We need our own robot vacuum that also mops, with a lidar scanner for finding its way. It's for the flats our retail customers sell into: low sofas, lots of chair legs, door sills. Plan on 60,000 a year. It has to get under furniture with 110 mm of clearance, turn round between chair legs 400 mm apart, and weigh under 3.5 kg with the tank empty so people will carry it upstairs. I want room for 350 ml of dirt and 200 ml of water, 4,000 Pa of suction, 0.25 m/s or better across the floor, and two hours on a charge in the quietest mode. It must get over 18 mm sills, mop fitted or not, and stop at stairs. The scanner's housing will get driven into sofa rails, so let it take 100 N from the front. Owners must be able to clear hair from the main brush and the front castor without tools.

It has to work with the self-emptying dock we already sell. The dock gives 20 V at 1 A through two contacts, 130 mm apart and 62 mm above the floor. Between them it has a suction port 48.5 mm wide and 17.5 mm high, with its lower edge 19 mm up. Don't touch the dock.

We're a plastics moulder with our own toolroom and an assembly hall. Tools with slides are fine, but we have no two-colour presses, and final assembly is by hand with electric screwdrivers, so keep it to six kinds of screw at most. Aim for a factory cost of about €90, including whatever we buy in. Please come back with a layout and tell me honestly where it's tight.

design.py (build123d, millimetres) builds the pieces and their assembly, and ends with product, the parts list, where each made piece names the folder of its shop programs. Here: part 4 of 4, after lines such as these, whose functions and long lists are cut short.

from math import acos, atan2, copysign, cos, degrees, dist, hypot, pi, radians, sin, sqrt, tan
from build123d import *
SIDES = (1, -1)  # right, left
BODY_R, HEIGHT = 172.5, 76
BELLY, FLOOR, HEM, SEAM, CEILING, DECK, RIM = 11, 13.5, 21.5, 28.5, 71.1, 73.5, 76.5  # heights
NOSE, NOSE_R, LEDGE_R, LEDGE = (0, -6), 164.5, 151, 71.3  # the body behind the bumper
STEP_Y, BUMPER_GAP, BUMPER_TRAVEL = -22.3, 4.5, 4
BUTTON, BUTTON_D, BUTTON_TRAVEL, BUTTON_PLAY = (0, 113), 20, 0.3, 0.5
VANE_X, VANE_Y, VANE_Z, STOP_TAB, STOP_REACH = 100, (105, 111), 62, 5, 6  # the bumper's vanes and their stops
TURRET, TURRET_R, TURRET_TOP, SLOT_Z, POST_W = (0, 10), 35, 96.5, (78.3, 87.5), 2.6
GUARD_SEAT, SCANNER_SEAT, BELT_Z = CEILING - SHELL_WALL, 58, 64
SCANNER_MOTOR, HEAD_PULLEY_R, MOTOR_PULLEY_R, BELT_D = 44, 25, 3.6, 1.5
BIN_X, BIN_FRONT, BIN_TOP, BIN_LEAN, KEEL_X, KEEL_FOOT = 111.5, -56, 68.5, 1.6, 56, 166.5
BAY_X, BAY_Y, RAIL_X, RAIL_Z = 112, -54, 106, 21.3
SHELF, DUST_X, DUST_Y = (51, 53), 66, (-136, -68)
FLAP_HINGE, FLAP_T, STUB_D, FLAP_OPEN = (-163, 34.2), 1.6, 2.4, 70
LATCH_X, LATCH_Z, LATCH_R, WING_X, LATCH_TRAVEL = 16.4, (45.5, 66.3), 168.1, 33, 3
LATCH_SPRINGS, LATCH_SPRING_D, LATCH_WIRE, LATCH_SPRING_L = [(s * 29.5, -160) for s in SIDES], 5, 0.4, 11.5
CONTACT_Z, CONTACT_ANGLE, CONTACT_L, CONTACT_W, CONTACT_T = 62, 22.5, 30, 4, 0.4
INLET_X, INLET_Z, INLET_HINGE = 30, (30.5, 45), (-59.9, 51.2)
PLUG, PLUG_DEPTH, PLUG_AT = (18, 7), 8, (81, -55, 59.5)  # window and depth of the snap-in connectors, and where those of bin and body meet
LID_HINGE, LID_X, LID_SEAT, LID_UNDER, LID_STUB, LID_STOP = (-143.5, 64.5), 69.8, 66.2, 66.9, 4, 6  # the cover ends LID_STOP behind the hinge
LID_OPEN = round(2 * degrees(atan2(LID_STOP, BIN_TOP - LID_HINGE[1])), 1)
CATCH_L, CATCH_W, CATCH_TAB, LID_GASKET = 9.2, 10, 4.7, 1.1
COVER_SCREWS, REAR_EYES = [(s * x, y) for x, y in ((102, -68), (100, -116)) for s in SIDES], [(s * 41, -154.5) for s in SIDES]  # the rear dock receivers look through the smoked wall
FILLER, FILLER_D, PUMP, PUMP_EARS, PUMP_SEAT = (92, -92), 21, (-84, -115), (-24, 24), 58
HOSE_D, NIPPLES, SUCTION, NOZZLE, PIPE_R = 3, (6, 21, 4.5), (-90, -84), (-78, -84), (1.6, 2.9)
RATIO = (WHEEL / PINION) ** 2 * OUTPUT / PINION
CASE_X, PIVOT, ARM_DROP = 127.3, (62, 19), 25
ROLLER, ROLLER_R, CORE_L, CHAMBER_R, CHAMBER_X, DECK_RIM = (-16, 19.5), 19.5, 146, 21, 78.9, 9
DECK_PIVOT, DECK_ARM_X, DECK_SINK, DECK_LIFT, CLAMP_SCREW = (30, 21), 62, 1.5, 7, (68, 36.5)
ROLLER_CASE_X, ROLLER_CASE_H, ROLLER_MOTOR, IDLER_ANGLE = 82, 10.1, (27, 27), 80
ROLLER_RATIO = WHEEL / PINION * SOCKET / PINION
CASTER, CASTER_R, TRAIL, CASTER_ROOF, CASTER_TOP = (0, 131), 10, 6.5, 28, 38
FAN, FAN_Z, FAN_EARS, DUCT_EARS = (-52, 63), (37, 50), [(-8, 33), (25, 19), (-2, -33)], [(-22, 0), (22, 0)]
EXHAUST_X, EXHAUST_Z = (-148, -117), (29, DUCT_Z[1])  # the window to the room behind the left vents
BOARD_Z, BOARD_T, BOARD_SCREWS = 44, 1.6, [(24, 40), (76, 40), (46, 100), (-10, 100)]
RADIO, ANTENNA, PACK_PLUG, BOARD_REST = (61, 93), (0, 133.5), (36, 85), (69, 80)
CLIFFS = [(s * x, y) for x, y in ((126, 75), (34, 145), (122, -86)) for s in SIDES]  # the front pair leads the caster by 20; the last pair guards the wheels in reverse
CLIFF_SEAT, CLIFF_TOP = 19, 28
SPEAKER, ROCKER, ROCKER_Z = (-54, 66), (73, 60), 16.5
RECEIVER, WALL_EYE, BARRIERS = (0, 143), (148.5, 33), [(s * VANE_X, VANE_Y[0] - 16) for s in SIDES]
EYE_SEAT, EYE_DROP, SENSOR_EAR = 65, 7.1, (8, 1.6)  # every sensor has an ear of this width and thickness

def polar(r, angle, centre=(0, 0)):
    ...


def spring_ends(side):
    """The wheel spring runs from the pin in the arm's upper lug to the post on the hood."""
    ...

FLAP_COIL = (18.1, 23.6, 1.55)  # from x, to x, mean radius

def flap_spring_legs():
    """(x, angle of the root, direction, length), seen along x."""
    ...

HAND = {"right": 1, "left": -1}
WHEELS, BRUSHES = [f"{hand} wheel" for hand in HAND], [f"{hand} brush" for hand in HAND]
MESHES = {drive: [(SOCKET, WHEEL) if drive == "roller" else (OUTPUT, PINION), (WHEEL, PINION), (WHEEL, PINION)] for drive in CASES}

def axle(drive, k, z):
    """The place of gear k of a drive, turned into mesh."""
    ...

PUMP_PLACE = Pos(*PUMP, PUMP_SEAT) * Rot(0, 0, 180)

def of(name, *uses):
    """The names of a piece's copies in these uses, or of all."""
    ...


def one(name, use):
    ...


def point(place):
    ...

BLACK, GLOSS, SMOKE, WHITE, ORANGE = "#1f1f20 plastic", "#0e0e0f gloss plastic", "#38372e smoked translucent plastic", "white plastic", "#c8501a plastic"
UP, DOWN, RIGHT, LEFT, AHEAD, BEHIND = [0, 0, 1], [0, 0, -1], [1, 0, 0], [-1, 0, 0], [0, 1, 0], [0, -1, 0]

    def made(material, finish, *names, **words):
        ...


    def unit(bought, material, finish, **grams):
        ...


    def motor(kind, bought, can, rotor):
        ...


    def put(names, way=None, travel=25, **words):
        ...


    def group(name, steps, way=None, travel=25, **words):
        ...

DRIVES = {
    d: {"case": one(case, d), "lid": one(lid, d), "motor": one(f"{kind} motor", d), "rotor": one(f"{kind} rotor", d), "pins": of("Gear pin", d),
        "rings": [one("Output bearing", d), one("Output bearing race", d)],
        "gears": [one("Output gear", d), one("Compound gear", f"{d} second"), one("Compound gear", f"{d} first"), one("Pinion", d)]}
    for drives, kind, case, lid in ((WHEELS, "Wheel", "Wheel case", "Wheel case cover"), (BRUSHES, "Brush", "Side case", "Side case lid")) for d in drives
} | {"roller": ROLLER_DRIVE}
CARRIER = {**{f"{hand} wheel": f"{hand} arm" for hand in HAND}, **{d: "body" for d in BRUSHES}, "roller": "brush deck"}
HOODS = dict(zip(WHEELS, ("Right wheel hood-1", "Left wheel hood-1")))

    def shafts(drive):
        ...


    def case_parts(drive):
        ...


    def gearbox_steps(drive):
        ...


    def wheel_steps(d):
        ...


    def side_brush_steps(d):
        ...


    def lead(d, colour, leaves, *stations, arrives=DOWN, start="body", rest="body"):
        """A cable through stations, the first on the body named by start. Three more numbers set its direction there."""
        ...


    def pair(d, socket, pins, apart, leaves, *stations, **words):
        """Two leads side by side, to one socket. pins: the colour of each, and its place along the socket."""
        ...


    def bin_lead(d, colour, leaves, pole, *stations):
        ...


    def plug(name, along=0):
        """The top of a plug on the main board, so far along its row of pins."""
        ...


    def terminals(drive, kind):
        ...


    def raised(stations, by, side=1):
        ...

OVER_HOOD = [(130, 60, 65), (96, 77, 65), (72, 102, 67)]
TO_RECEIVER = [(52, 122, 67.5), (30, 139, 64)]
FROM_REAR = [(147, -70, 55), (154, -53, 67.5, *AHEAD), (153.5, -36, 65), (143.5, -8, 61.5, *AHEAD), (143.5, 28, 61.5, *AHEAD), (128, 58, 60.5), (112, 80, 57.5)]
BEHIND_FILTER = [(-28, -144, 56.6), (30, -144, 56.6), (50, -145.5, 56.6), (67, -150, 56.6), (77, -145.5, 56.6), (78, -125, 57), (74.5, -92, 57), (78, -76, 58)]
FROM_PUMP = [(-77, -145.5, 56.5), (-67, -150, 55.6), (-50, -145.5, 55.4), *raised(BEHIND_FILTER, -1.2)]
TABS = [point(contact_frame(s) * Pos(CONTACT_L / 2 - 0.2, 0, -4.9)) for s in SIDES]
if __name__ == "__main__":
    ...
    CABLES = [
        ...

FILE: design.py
        lead(1.4, "red", LEFT, terminals("roller", "Roller")[0], (35.5, 9, 51), (36, 23, 52), (35, 32, 60), plug("roller", -1.25), start="brush deck"),
        lead(1.4, "black", LEFT, terminals("roller", "Roller")[1], (35, 22, 45), (38, 26, 55), (38, 33, 61), plug("roller", 1.25), start="brush deck"),
        *[lead(1.1, colour, UP, at, (at[0] + 5, at[1] - 5, 65), (75, 101 + k, 61), plug("right brush", k)) for colour, k, at in zip(("red", "black"), (-1, 1), terminals("right brush", "Brush"))],
        *[lead(1.1, colour, UP, at, (at[0] + 7, at[1] - 3, 65), (-33, 116 + 9 * k, 63), (-17, 112 + 3 * k, 59), plug("left brush", k)) for colour, k, at in zip(("red", "black"), (-1, 1), terminals("left brush", "Brush"))],
        *pair(1.4, "fan", {"yellow": -3.75, "black": -1.25}, (1, -1, 0), RIGHT, (FAN[0] + 5, FAN[1] - 12, FAN_Z[0] - 14), (-33, 56, 23.5), (-35, 78, 24), (-32, 95, 32), (-28, 94, 50), (-19.5, 88, 60.5, *RIGHT)),
        lead(1.3, "white", (1, 0, 0.5), (SPEAKER[0] + 10, SPEAKER[1], FLOOR + 3.3), (-32, 66, 21), (-23, 68, 33), (-20.5, 73, 44), (-21.5, 75, 53), (-16.8, 75, 58), plug("speaker")),
        # The three leads from the upper shell lie in loops, so that it can be held 100 above the chassis while they are plugged in
        *pair(1.2, "scanner", {"grey": -4, "black": -2}, UP, LEFT, (TURRET[0] - 6, TURRET[1] + 24, SCANNER_SEAT - 5.4), (-19, 29, 50), (-23, 14, 48), (-6, 2, 48), (16, 6, 48), (21, 24, 51), (19, 44, 53), (19, 53.5, 57)),
        *pair(1.6, "bin", {"blue": -3, "black": -1}, LEFT, AHEAD, (PLUG_AT[0], PLUG_AT[1] + 1.4 + PLUG_DEPTH, PLUG_AT[2]), (73, -25, 63), (66, 10, 66), (61, 30, 63)),
        *pair(1.3, "sensors", {"white": -4, "black": 4}, UP, BEHIND, (-8, RECEIVER[1] + 6, 60), (-16, 138, 62), (-38, 131, 66), (-47, 112, 66), (-30, 99, 65), (0, 97, 63), (13, 104, 62), (12, 115, 58)),
        lead(1.1, "black", (1, 0, -0.4), (ANTENNA[0] + 16, ANTENNA[1], CEILING - 0.8), (38, 128, 66), (44, 106, 64), (38, 80, 64), (50, 62, 63), (65, 74, 62), (67, 93, 57), (RADIO[0] + 6, RADIO[1] + 7, BOARD_Z + BOARD_T + 2)),
        *[lead(1.2, "white", (-s, 0, 0), (x - s * 6.5, y + 9, EYE_SEAT), (s * 76, 103, 67), *raised(TO_RECEIVER, 0, s), (s * 16, RECEIVER[1] + 6, 61), arrives=AHEAD) for s, (x, y) in zip(SIDES, BARRIERS)],
        lead(1.2, "green", LEFT, (WALL_EYE[0] + 3.2, WALL_EYE[1], EYE_SEAT - 5), (146, 39, 61), *raised(OVER_HOOD + TO_RECEIVER, -1.5), (12, RECEIVER[1] + 6, 59), arrives=AHEAD),
        lead(1.5, "grey", UP, (*CLIFFS[0], CLIFF_TOP), (120, 79, 43), (97, 95, 52), (78, 106, 56), (46, 104, 57), plug("cliffs", 5)),
        lead(1.5, "grey", UP, (*CLIFFS[4], CLIFF_TOP), *FROM_REAR, (97, 95, 54), (78, 106, 58), (46, 104, 59), plug("cliffs", 3)),
        lead(1.5, "grey", UP, (*CLIFFS[1], CLIFF_TOP), (-120, 79, 43), (-96, 99, 53), (-60, 101, 56), (-20, 99, 58), (18, 100, 58), plug("cliffs", -5)),
        lead(1.5, "grey", UP, (*CLIFFS[5], CLIFF_TOP), *[(-x, *others) for x, *others in FROM_REAR], (-96, 99, 55), (-60, 101, 58), (-20, 99, 60), (18, 100, 60), plug("cliffs", -3)),
        lead(1.5, "grey", UP, (*CLIFFS[2], CLIFF_TOP), (33, 137, 36), (27, 125, 40), (26.5, 120, 50), (29, 108, 56), plug("cliffs", 1)),
        lead(1.5, "grey", UP, (*CLIFFS[3], CLIFF_TOP), (-32, 137, 36), (-24, 125, 40), (-20, 121, 52), (-6, 105, 57), (20, 103, 57), plug("cliffs", -1)),
        # In the bin: strips, pump and dock receivers to the connector; the two hoses lie in the dry room
        bin_lead(1.2, "black", AHEAD, 0, TABS[0], *raised(BEHIND_FILTER[5:], 3)),
        bin_lead(1.2, "black", AHEAD, 1, TABS[1], (-48.5, -150, 58), (-41, -145, 57.8), *raised(BEHIND_FILTER, 1.2)),
        *[bin_lead(1.2, "black", BEHIND, 2, (PUMP[0] + 5, PUMP[1] - 20, PUMP_SEAT + by), *[(x + copysign(by, x), y - by, z) for x, y, z in FROM_PUMP]) for by in (0, 1.3)],
        bin_lead(1.2, "green", RIGHT, 3, (REAR_EYES[0][0] + 4.5, REAR_EYES[0][1] - 4.6, 55), (55, -155, 55), *raised(BEHIND_FILTER[3:], -2.2)),
        bin_lead(1.2, "green", (1, 1, 0), 3, (REAR_EYES[1][0] + 4.5, REAR_EYES[1][1] - 3.6, 55), (-31.5, -152, 56), (-19, -145.5, 56.6), *BEHIND_FILTER[1:]),
        *[lead(HOSE_D, "#3a3a38 silicone", AHEAD, point(PUMP_PLACE * Pos(s * NIPPLES[0], -NIPPLES[1], NIPPLES[2])), (*at, SHELF[1]), start="bin", rest="bin") for s, at in zip(SIDES, (SUCTION, NOZZLE))],
    ]

    product = {
        "name": "Robot vacuum and mop with laser scanner",
        "yearly": 60000,
        "pieces": {
            **made("ABS", BLACK, "Chassis", "Upper shell", "Bumper", "Bumper strip", "Battery door", "Right wheel hood", "Left wheel hood", "Wheel case", "Wheel hub",
                   "Side case", "Brush deck", "Roller case", "Roller core", "Pivot clamp", "Bearing cap", "Duct", "Duct lid", "Filter tray", "Mop holder", "Brush guard", "Vane stop"),
            **made("ABS", "dark grey plastic", "Button"),
            **made("ABS", ORANGE, "Latch", "Roller cap"),
            **made("PC-ABS", GLOSS, "Turret guard"),
            **made("PC", GLOSS, "Bumper window"),
            **made("PC", SMOKE, "Bin base", "Bin cover", "Bin lid", "Tank cap"),
            **made("PC", "#14140f smoked clear", "Bin body"),
            **made("PC", "#55585a clear", "Emptying flap", "Inlet flap"),
            **made("acetal (POM)", WHITE, "Compound gear", "Socket gear", "Caster roller"),
            **made("acetal (POM)", BLACK, "Wheel case cover", "Side case lid"),
            **made("PA6", WHITE, "Output gear", "Idler gear"),
            **made("PA6", BLACK, "Caster fork", "Side brush hub", "Roller case cover"),
            **made("TPE", "dark grey rubber", "Tyre"),
            **made("rubber EPDM", "black rubber", "Bellows", "Guard lip", "Blade"),
            **made("silicone", "grey rubber", "Fill plug"),
            **made("foam", "black foam", "Fan gasket", "Outlet gasket", "Duct gasket", "Tray gasket", "Lid gasket", "Mouth gasket", "Vent gasket", "Flap gasket", "Filler gasket", "Pack pad", "Foam tape"),
            **made("foam", "dark grey foam", "Exhaust foam"),  # coarse and open-celled, 20 pores an inch
            **made("felt", "grey felt", "Felt seal"),
            **made("fabric", "grey fabric", "Mop cloth"),
            **made("aluminium 5052-H32", "#55565a anodised aluminium", "Cap disc"),
            **made("brass C260", "nickel", "Charging strip"),
            **made("brass C360", "brass", "Pinion"),
            **made("cold-heading steel C10C", "zinc steel", "Caster stem"),
            **made("stainless spring steel 301", "stainless steel", "Bumper spring", flexible=True),
            **made("stainless steel 304", "stainless steel", "Latch spring", "Flap spring", "Guard wire"),
            **made("mild steel S235", "zinc steel", "Counterweight"),
            **made("spring steel", "steel", "Wheel spring"),
            **made("FR4", "green", "Main board"),
            # All three motors are ordered with one front: a 2 mm shaft, a 6.1 boss and M2.5 holes 17 apart. Their screws are pre-coated with locker.
            **motor("Wheel", "DC motor 24.4 x 30.8, 12 V 4,700 rpm 5 mN m, with magnet disc and Hall board", 42, 20),
            **motor("Brush", "DC motor 24.4 x 18.4, 12 V 8,700 rpm 1 mN m", 21, 9),
            **motor("Roller", "DC motor 27.7 x 38, 14.4 V 9,500 rpm 10 mN m", 54, 26),
            **unit("blower with brushless motor 14.4 V 30 W 32,000 rpm 4,000 Pa, and driver board", "PBT", "dark grey plastic", Fan=125, Impeller=30),
            **unit("laser distance scanner 5 V 300 rpm, with belt motor and power coils", "PC", GLOSS, Scanner_base=80, Scanner_head=70, Scanner_pulley=1.5),
            **unit("toughened glass 318 x 2, cut to outline and painted behind", "glass", "#0e0e0f gloss paint", Top_plate=374),
            **unit("round belt 1.5 x 180", "rubber", "black rubber", Scanner_belt=0.4),
            **unit("lithium-ion pack 4S 18650 14.4 V 2,600 mAh, 70 x 74 x 19, with protection board and thermistor", "lithium cells", "blue plastic", Battery=200),
            **unit("tactile switch 6 x 6 x 5", "PA6", BLACK, Key_switch=0.2, Key_plunger=0.1),
            **unit("speaker 28 mm 8 ohm 1 W", "steel", "zinc steel", Speaker=7),
            **unit("infrared dock receiver board 3.3 V", "FR4", "green plastic", Dock_receiver=3),
            **unit("self-adhesive 2.4 GHz antenna 36 x 9", "FR4", BLACK, Antenna=0.6),
            **unit("infrared cliff sensor 3.3 V", "ABS", BLACK, Cliff_sensor=2),
            **unit("slotted light barrier 3.3 V", "PC", BLACK, Light_barrier=1.5),
            **unit("infrared sensor 3.3 V", "PC", BLACK, Infrared_eye=1),
            **unit("lever microswitch 30 V 0.1 A", "PBT", BLACK, Drop_switch=1.4),
            "Drop lever": {"bought": "lever microswitch 30 V 0.1 A", "material": "stainless spring steel 301", "finish": "stainless steel", "grams": 0.06, "flexible": True},
            **unit("snap-in spring-pin connector, 3 poles, 10 A, stroke 2.5", "PBT", BLACK, Pack_connector=2),
            **unit("snap-in spring-pin connector, 8 poles, 2 A, stroke 2.5", "PBT", BLACK, Bay_connector=2),
            **unit("snap-in contact-pad connector, 8 poles, 2 A", "PBT", BLACK, Bin_connector=2),
            **unit("peristaltic pump 5 V 0.5 W, 1 to 4 ml a minute", "PA6", "grey plastic", Pump=20),
            **unit("pleated HEPA filter 112 x 54 x 8, with a seal on its frame", "paper", "white paper", Filter=12),
            **unit("nylon bristle tuft 74 long", "PA6", BLACK, Tuft=0.5),
            **unit("nylon strip brush 142 x 14", "PA6", BLACK, Bristle_strip=4),
            **unit("knurled pin 3 x 60", "steel", "zinc steel", Pivot_pin=3.3),
            **unit("knurled pin 3 x 20", "steel", "zinc steel", Spring_pin=1.1),
            **unit("knurled pin 3 x 16", "steel", "zinc steel", Idle_pin=0.9),
            **{name: {"bought": size} for name, size in {
                "Power switch": "SWITCH rocker", "Caster clip": "DIN6799 3.2", "Motor screw": "ISO7045 M2.5x5",
                "Screw": "TAPPING 2.9x9.5", "Small screw": "TAPPING 2.2x6.5", "Strip screw": "TAPPING 2.2x9.5", "Long screw": "TAPPING 2.9x22",
                "Magnet": "MAGNET 5x2", "Gear pin": "ISO2338 2x12", "Short gear pin": "ISO2338 2x10", "Caster axle": "ISO2338 2x22",
                "Output bearing": "BEARING 688", "Output bearing race": "BEARING 688", "Socket bearing": "BEARING 6800", "Socket bearing race": "BEARING 6800",
                "Idle bearing": "BEARING 683", "Idle bearing race": "BEARING 683"}.items()},
        },
        "bodies": {
            "body": ["Chassis-1"],
            **{CARRIER[d]: [*case_parts(d), *of("Pivot pin", d), *of("Spring pin", d)] for d in WHEELS},
            "brush deck": ["Brush deck-1", *case_parts("roller"), *of("Small screw", "roller mount"), "Bearing cap-1", "Idle bearing-1", "Brush guard-1", "Guard lip-1", *of("Guard wire")],
            **{d: [DRIVES[d]["gears"][0], DRIVES[d]["rings"][1], *of("Wheel hub", d), *of("Tyre", d), *of("Side brush hub", d), *of("Tuft", d), *of("Screw", f"{d} hub")] for d in WHEELS + BRUSHES},
            "roller": ["Socket gear-1", "Socket bearing race-1", "Roller core-1", *of("Roller cap"), *of("Blade"), *of("Bristle strip"), "Idle pin-1", "Idle bearing race-1"],
            **{shafts(d)[k]: [DRIVES[d]["gears"][k]] + [DRIVES[d]["rotor"]] * (k == 3) for d in DRIVES for k in (1, 2, 3)},
            "caster": ["Caster fork-1", "Caster stem-1", "Caster clip-1", "Caster axle-1"],
            "caster roller": ["Caster roller-1"],
            "impeller": ["Impeller-1"],
            "scanner head": ["Scanner head-1"],
            "scanner pulley": ["Scanner pulley-1"],
            "bumper": ["Bumper-1", "Bumper window-1", "Bumper strip-1", *of("Strip screw", "bumper")],
            "button": ["Button-1", "Key plunger-1"],
            "bin": ["Bin base-1", "Bin body-1", "Bin cover-1", "Filter tray-1", "Tray gasket-1", "Filter-1", *of("Magnet"), *of("Charging strip"), "Bin connector-1", "Fill plug-1", "Pump-1", "Mop holder-1", "Mop cloth-1",
                    "Tank cap-1", "Filler gasket-1", *of("Infrared eye", "bin"), *of("Small screw", "pump", "cover"), *of("Strip screw", "cover"), *of("Latch spring"), "Flap spring-1"],
            "latch": ["Latch-1"],
            "bin lid": ["Bin lid-1", "Lid gasket-1"],
            "emptying flap": ["Emptying flap-1", "Flap gasket-1"],
            "inlet flap": ["Inlet flap-1"],
        },
        "joins": [
            *[[a, b, "press"] for d in DRIVES.values() for a, b in ((d["gears"][3], d["rotor"]), (d["rings"][0], d["case"]), (d["rings"][1], d["gears"][0]))],
            *[[pin, one("Wheel case", d), "press"] for d in WHEELS for pin in of("Pivot pin", d) + of("Spring pin", d)],
            *[[one("Tyre", d), one("Wheel hub", d), "overmould"] for d in WHEELS],
            *[[tuft, one("Side brush hub", d), "glue"] for d in BRUSHES for tuft in of("Tuft", d)],
            *[[part, "Roller core-1", "glue"] for part in of("Roller cap") + of("Blade") + of("Bristle strip")],
            *[[wire, "Brush guard-1", "glue"] for wire in of("Guard wire")],
            *[[sensor, "Chassis-1", "glue"] for sensor in of("Cliff sensor")],
            *[[strip, "Bin body-1", "glue"] for strip in of("Charging strip")],  # their tabs are also twisted behind the wall
            *[[magnet, host, "glue"] for use, host in (("bin", "Bin base-1"), ("mop", "Mop holder-1")) for magnet in of("Magnet", use)],
            *[[a, b, "magnet"] for a, b in zip(of("Magnet", "mop"), of("Magnet", "bin"))],
            *[[a, b, "press"] for a, b in (("Idle pin-1", "Roller cap-2"), ("Idle bearing race-1", "Idle pin-1"), ("Idle bearing-1", "Bearing cap-1"), ("Caster stem-1", "Caster fork-1"), ("Fill plug-1", "Bin body-1"))],
            ["Power switch-1", "Chassis-1", "press"],
            *[[a, b, "glue"] for a, b in (("Top plate-1", "Foam tape-1"), ("Foam tape-1", "Upper shell-1"), ("Cap disc-1", "Turret guard-1"), ("Bumper window-1", "Bumper-1"), ("Speaker-1", "Chassis-1"), ("Antenna-1", "Upper shell-1"), ("Bellows-1", "Chassis-1"), ("Outlet gasket-1", "Chassis-1"),
                                          ("Exhaust foam-1", "Chassis-1"), ("Vent gasket-1", "Chassis-1"), ("Mouth gasket-1", "Fan-1"), ("Flap gasket-1", "Emptying flap-1"), ("Filler gasket-1", "Bin cover-1"),
                                          ("Lid gasket-1", "Bin lid-1"), ("Guard lip-1", "Brush guard-1"), ("Duct gasket-1", "Chassis-1"), ("Tray gasket-1", "Filter tray-1"), ("Pack pad-1", "Battery door-1"))],
            ["Mop cloth-1", "Mop holder-1", "glue"],  # hook tape holds it, so that it comes off for washing
            *[[a, b, "snap"] for a, b in (("Brush guard-1", "Brush deck-1"), ("Pack connector-1", "Chassis-1"), ("Bay connector-1", "Chassis-1"), ("Bin connector-1", "Bin body-1"),
                                          ("Caster axle-1", "Caster fork-1"), ("Filter-1", "Filter tray-1"))],
            *[[a, b, "weld"] for a, b in (("Duct lid-1", "Duct-1"), ("Bin body-1", "Bin base-1"), ("Tank cap-1", "Bin body-1"))],  # ultrasonic
            ["Key switch-1", "Main board-1", "solder"],
        ],
        "joints": [
            *[{"name": f"{hand} arm", "type": "hinge", "on": "body", "moves": f"{hand} arm", "at": [s * (CASE_X - 3), *PIVOT], "axis": RIGHT, "range": [0, ARM_DROP], "lifted": True} for hand, s in HAND.items()],
            {"name": "brush deck", "type": "hinge", "on": "body", "moves": "brush deck", "at": [0, *DECK_PIVOT], "axis": LEFT, "range": [-DECK_SINK, DECK_LIFT], "holds_by": "load", "lifted": True},  # it floats on the floor
            *[{"name": name, "type": "hinge", "on": CARRIER[d], "moves": name, "at": point(axle(d, k, 0)), "axis": UP if d in BRUSHES else RIGHT} for d in DRIVES for k, name in enumerate(shafts(d))],
            {"name": "caster", "type": "hinge", "on": "body", "moves": "caster", "at": [*CASTER, CASTER_ROOF], "axis": UP},
            {"name": "caster roller", "type": "hinge", "on": "caster", "moves": "caster roller", "at": [0, CASTER[1] - TRAIL, CASTER_R], "axis": RIGHT},
            {"name": "fan", "type": "hinge", "on": "body", "moves": "impeller", "at": [*FAN, FAN_Z[0]], "axis": UP},
            {"name": "scanner", "type": "hinge", "on": "body", "moves": "scanner head", "at": [*TURRET, BELT_Z], "axis": UP},
            {"name": "scanner pulley", "type": "hinge", "on": "body", "moves": "scanner pulley", "at": [TURRET[0], TURRET[1] + SCANNER_MOTOR, BELT_Z], "axis": UP},
            {"name": "bumper", "type": "slide", "on": "body", "moves": "bumper", "at": [0, VANE_Y[0], LEDGE], "axis": BEHIND, "range": [0, BUMPER_TRAVEL]},
            {"name": "button", "type": "slide", "on": "body", "moves": "button", "at": [*BUTTON, DECK], "axis": DOWN, "range": [-BUTTON_PLAY, BUTTON_TRAVEL], "holds_by": ["Key plunger-1", "Key switch-1"]},
            {"name": "bin", "type": "slide", "on": "body", "moves": "bin", "at": [0, -90, RAIL_Z], "axis": BEHIND, "range": [0, 125], "comes_out": True, "after": {"latch": LATCH_TRAVEL}},
            {"name": "latch", "type": "slide", "on": "bin", "moves": "latch", "at": [0, -LATCH_R, LATCH_Z[1]], "axis": DOWN, "range": [0, LATCH_TRAVEL]},
            {"name": "bin lid", "type": "hinge", "on": "bin", "moves": "bin lid", "at": [0, *LID_HINGE], "axis": RIGHT, "range": [0, LID_OPEN], "after": {"latch": LATCH_TRAVEL, "bin": 125, "lid catch": 8}, "holds_by": ["Bin lid-1", "Bin body-1"]},
            {"name": "emptying flap", "type": "hinge", "on": "bin", "moves": "emptying flap", "at": [0, *FLAP_HINGE], "axis": LEFT, "range": [0, FLAP_OPEN], "holds_by": "load"},
            {"name": "inlet flap", "type": "hinge", "on": "bin", "moves": "inlet flap", "at": [0, *INLET_HINGE], "axis": LEFT, "range": [0, 75], "holds_by": "load"},
        ],
        "limbs": [{"name": "lid catch", "of": "Bin lid-1", "box": [[-CATCH_W, BIN_FRONT - 1.2, LID_SEAT - CATCH_L - 3], [CATCH_W, BIN_FRONT + CATCH_TAB, LID_UNDER - 0.1]], "at": [0, BIN_FRONT + 0.5, LID_UNDER - 0.1], "axis": RIGHT, "range": [0, 8]}],
        "stops": [
            *[{"joint": CARRIER[d], "at": at, "between": [one("Wheel case", d), other]} for d in WHEELS for at, other in ((0, HOODS[d]), (ARM_DROP, "Chassis-1"))],
            *[{"joint": joint, "at": at, "between": [a, b]} for joint, at, a, b in (
                ("brush deck", -DECK_SINK, "Brush deck-1", "Chassis-1"), ("brush deck", DECK_LIFT, "Brush deck-1", "Duct-1"),
                ("bumper", 0, "Bumper-1", "Vane stop-1"), ("bumper", BUMPER_TRAVEL, "Bumper-1", "Upper shell-1"),
                ("button", -BUTTON_PLAY, "Button-1", "Top plate-1"), ("button", BUTTON_TRAVEL, "Key plunger-1", "Key switch-1"),
                ("bin", 0, "Bin connector-1", "Bay connector-1"), ("latch", 0, "Latch-1", "Bin body-1"), ("latch", LATCH_TRAVEL, "Latch-1", "Bin body-1"),
                ("emptying flap", 0, "Flap gasket-1", "Bin base-1"), ("bin lid", LID_OPEN, "Bin lid-1", "Bin cover-1"))],
        ],
        "couples": [
            *[{"follows": shafts(d)[k + 1], "drive": shafts(d)[k], "ratio": -a / b, "between": [DRIVES[d]["gears"][k + 1], DRIVES[d]["gears"][k]]} for d in DRIVES for k, (a, b) in enumerate(MESHES[d])],
            {"follows": "scanner pulley", "drive": "scanner", "between": ["Scanner pulley-1", "Scanner head-1"], "belt": "Scanner belt-1"},
        ],
        "drives": [
            *[{"joint": d, "by": [DRIVES[d]["motor"], DRIVES[d]["rotor"]], "rated": 0.2, "peak": 0.6, "speed": round(6 * 4700 / RATIO)} for d in WHEELS],
            *[{"joint": d, "by": [DRIVES[d]["motor"], DRIVES[d]["rotor"]], "rated": 0.04, "peak": 0.12, "speed": round(6 * 8700 / RATIO)} for d in BRUSHES],
            {"joint": "roller", "by": ["Roller motor-1", "Roller rotor-1"], "rated": 0.06, "peak": 0.25, "speed": round(6 * 9500 / ROLLER_RATIO)},
            {"joint": "fan", "by": ["Fan-1", "Impeller-1"], "rated": 0.007, "peak": 0.012, "speed": 6 * 32000},
            {"joint": "scanner", "by": ["Scanner base-1", "Scanner pulley-1"], "rated": 0.002, "peak": 0.008, "speed": 1800},
        ],
        "rolls": {"along": AHEAD, "wheels": [*[[d, one("Tyre", d)] for d in WHEELS], ["caster roller", "Caster roller-1"]]},
        "bends": [["Bumper spring-1", "Bumper-1"], *[["Bellows-1", other] for other in ("Brush deck-1", "Bin body-1", "Bin base-1")], *[[one("Drop lever", d), DRIVES[d]["case"]] for d in WHEELS]],
        "springs": [
            *[{"copy": one("Wheel spring", d), "from": [CARRIER[d], spring_ends(s)[0]], "to": ["body", spring_ends(s)[1]]} for d, s in zip(WHEELS, SIDES)],
            *[{"copy": name, "from": ["bin", [*at, SHELF[1]]], "to": ["latch", [*at, SHELF[1] + LATCH_SPRING_L]]} for name, at in zip(of("Latch spring"), LATCH_SPRINGS)],
            {"copy": "Flap spring-1", **{end: [body, [x, *polar(length, way, polar(FLAP_COIL[2], root, FLAP_HINGE))]] for end, body, (x, root, way, length) in zip(("from", "to"), ("bin", "emptying flap"), flap_spring_legs())}},
        ],
        # 14.4 V, 8 A with every motor stalled: the pack, through its 10 A spring-pin connector, a 10 A fuse and the rocker switch, which cuts every drive.
        #   Wheel motors: a DRV8870 bridge each, limited to 0.77 A (0.6 N m at the wheel), and the orange lead; the white one serves the Hall sensor. Shorted, they brake.
        #   Roller motor, 3 A stalled, and side brush motors, 0.5 A: a transistor, a diode and a shunt each, by which the controller stops a jammed one; red and black wires.
        #   Blower, 2.1 A: its own driver, set by a pulse signal; yellow lead.
        # 5 V, 2 A: step-down converter, fed from pack or station. The button or the station starts it, and the controller lets it go when the pack is low.
        #   Scanner and its motor, 0.4 A (grey lead), pump, 0.1 A (blue lead, then the bin's connector), speaker.
        # 3.3 V, 0.4 A: regulator. Controller, Wi-Fi, gyroscope, Hall sensors, drop switches, cliff, wall, bumper and dock sensors; the rear receivers through the bin's connector.
        # 20 V, 1 A from the station: charging strips, bin connector, blue lead, blocking diode and a BQ24650, which charges at 1 A to 16.8 V and wakes a flat pack.
        "cables": CABLES,
        "order": [
            put("Chassis-1"),
            *group("caster", [put("Caster fork-1"), put("Caster stem-1", DOWN, 40), *group("caster roller", [put("Caster roller-1"), put("Caster axle-1", RIGHT)], DOWN)], DOWN, 35),
            put("Caster clip-1", LEFT, 10),
            put(of("Cliff sensor") + ["Speaker-1"], UP, 65),
            put(["Power switch-1", "Pack connector-1"], DOWN, 35),
            put("Bay connector-1", BEHIND, 12),
            *wheel_steps("right wheel"),
            *wheel_steps("left wheel"),
            *group("brush unit", [
                put("Brush deck-1"),
                *group("roller drive", gearbox_steps("roller"), RIGHT, 50),
                put(of("Small screw", "roller mount"), LEFT, 10)], UP, 80),
            put(of("Pivot clamp"), UP, 50),
            put(of("Screw", "clamps"), UP, 10),
            put(["Bellows-1", "Outlet gasket-1"], BEHIND, 25),  # the bellows' cuff is glued on the deck's spigot, and its flange on the chassis
            put(["Duct gasket-1", "Vent gasket-1"], AHEAD, 5),
            put("Exhaust foam-1", UP, 50),
            put(of("Felt seal"), UP),
            *[step for d in BRUSHES for step in group(d, gearbox_steps(d), UP, 60)],
            put(of("Screw", *[f"{d} mount" for d in BRUSHES]), UP, 50),
            put("Counterweight-1", UP, 35),
            put(of("Long screw"), UP, 40),
            *group("fan", [put(["Fan-1", "Impeller-1"]), put("Mouth gasket-1", BEHIND), put("Fan gasket-1", UP)], UP, 55),
            put(of("Screw", "fan"), UP, 40),
            *group("duct", [put("Duct-1"), put("Duct lid-1", UP)], UP, 50),
            put(of("Small screw", "duct") + of("Screw", "duct"), UP),
            *group("board", [put("Main board-1"), put(["Key switch-1", "Key plunger-1"], UP)], UP, 35),
            put(of("Screw", "board"), UP, 35),
            *group("bin", [
                put("Bin body-1"),
                put("Tank cap-1", UP, 20),
                *group("flap", [put("Emptying flap-1"), put("Flap spring-1", RIGHT, 10), put("Flap gasket-1", AHEAD, 5)], DOWN, 20),
                put("Bin base-1", DOWN),
                *[put(name, [s * sin(radians(CONTACT_ANGLE)), -cos(radians(CONTACT_ANGLE)), 0], 10) for name, s in zip(of("Charging strip"), SIDES)],
                put("Bin connector-1", AHEAD, 12),
                put(of("Magnet", "bin"), DOWN),
                put(["Pump-1", "Inlet flap-1", *of("Latch spring"), *of("Infrared eye", "bin")], UP, 45),
                put(of("Small screw", "pump"), UP),
                put("Latch-1", path=[[0, 5, 0], [0, 0, 35]]),
                *group("tray", [put("Filter tray-1"), put("Tray gasket-1", DOWN)], UP),
                put("Filter-1", UP),
                *group("lid", [put("Bin lid-1"), put("Lid gasket-1", DOWN)], UP, 20),
                *group("cover", [put("Bin cover-1"), put("Filler gasket-1", DOWN)], UP, 35),
                put(of("Small screw", "cover") + of("Strip screw", "cover") + ["Fill plug-1"], UP),
                *group("mop", [put("Mop holder-1"), put(of("Magnet", "mop"), UP), put("Mop cloth-1", DOWN)], DOWN, 15)], BEHIND, 125),
            # Guard and bumper are held from below, so that both can be changed without lifting the glass
            *group("top", [
                put("Upper shell-1"),
                put("Turret guard-1", DOWN, 70),
                *group("scanner", [put(["Scanner base-1", "Scanner head-1", "Scanner pulley-1"]), put("Scanner belt-1", in_place="wound")], DOWN, 70),
                put(["Dock receiver-1", "Antenna-1", *of("Light barrier"), *of("Infrared eye", "shell")], DOWN, 45),
                put(of("Small screw", "scanner", "sensors"), DOWN, 45),
                put("Bumper spring-1", AHEAD),
                put(of("Small screw", "leaf"), AHEAD),
                *group("bumper", [put("Bumper-1"), put("Bumper window-1", BEHIND)], AHEAD, 185),
                put(of("Vane stop"), DOWN, 45),
                put(of("Small screw", "stops"), DOWN, 45)], UP, 60),
            put(of("Screw", "shell"), DOWN, 60),
            put("Bumper strip-1", DOWN),
            put(of("Strip screw", "bumper"), DOWN),
            put(["Button-1", "Foam tape-1"], UP, 30),
            put(["Top plate-1", "Cap disc-1"], UP, 30),
            # The roller goes in as its owner changes it: square end first, then the idle end swings up
            *group("roller", [
                put("Roller core-1"), put(of("Blade") + of("Bristle strip"), RIGHT, 150), put("Roller cap-1", RIGHT), put("Roller cap-2", LEFT), put("Idle pin-1", LEFT),
                *group("idle end", [put("Bearing cap-1"), put(["Idle bearing-1", "Idle bearing race-1"], RIGHT)], LEFT, 25)],
                turn={"at": [ROLLER_CASE_X - 1, *ROLLER], "axis": AHEAD, "angle": -7.4}, path=[[-8, 0, -1], [0, 0, -45]]),
            *group("guard", [put("Brush guard-1"), put("Guard lip-1", AHEAD, 3), put(of("Guard wire"), DOWN)], DOWN, 25),
            put("Battery-1", DOWN, 35),
            *group("door", [put("Battery door-1"), put("Pack pad-1", UP)], DOWN),
            put(of("Screw", "door"), DOWN),
            *side_brush_steps("right brush"),
            *side_brush_steps("left brush"),
        ],

        "show": [
            {"move": {"button": BUTTON_TRAVEL}, "seconds": 0.3},
            {"move": {"button": 0, "scanner": 360, "fan": 720}, "seconds": 0.7},
            {"move": {"roll": 320, "scanner": 2160, "fan": 5400, "roller": 2880, "right brush": 1080, "left brush": -1080, "inlet flap": 60}, "seconds": 2.4, "steady": True},
            {"move": {"bumper": BUMPER_TRAVEL, "brush deck": DECK_LIFT, "scanner": 2340}, "seconds": 0.3},
            {"move": {"roll": 120, "bumper": 0, "brush deck": 0, "caster": 180, "scanner": 3240, "fan": 7200, "roller": 3960, "right brush": 1440, "left brush": -1440, "inlet flap": 0}, "seconds": 1.2},
            {"move": {"emptying flap": FLAP_OPEN}, "seconds": 0.4},
            {"move": {"emptying flap": 0, "latch": LATCH_TRAVEL}, "seconds": 0.4},
            {"move": {"bin": 110}, "seconds": 0.9},
        ],
        "spec": {"size": [2 * BODY_R, None, TURRET_TOP], "grams": 3150, "volts": 14.4, "watts": 40, "run_hours": 2,
                 "loads": [{"on": "Turret guard-1", "newtons": 100, "way": BEHIND, "at": [TURRET[0], TURRET[1] + TURRET_R, TURRET_TOP - 4]}],  # a knock against low furniture
                 "flows": [{"of": "air", "bar": 0.04, "in": [0, ROLLER[0] - 24, sum(INLET_Z) / 2], "out": [sum(EXHAUST_X) / 2, BAY_Y + 1.5, sum(EXHAUST_Z) / 2], "open": {"inlet flap": 60}}]},
    }
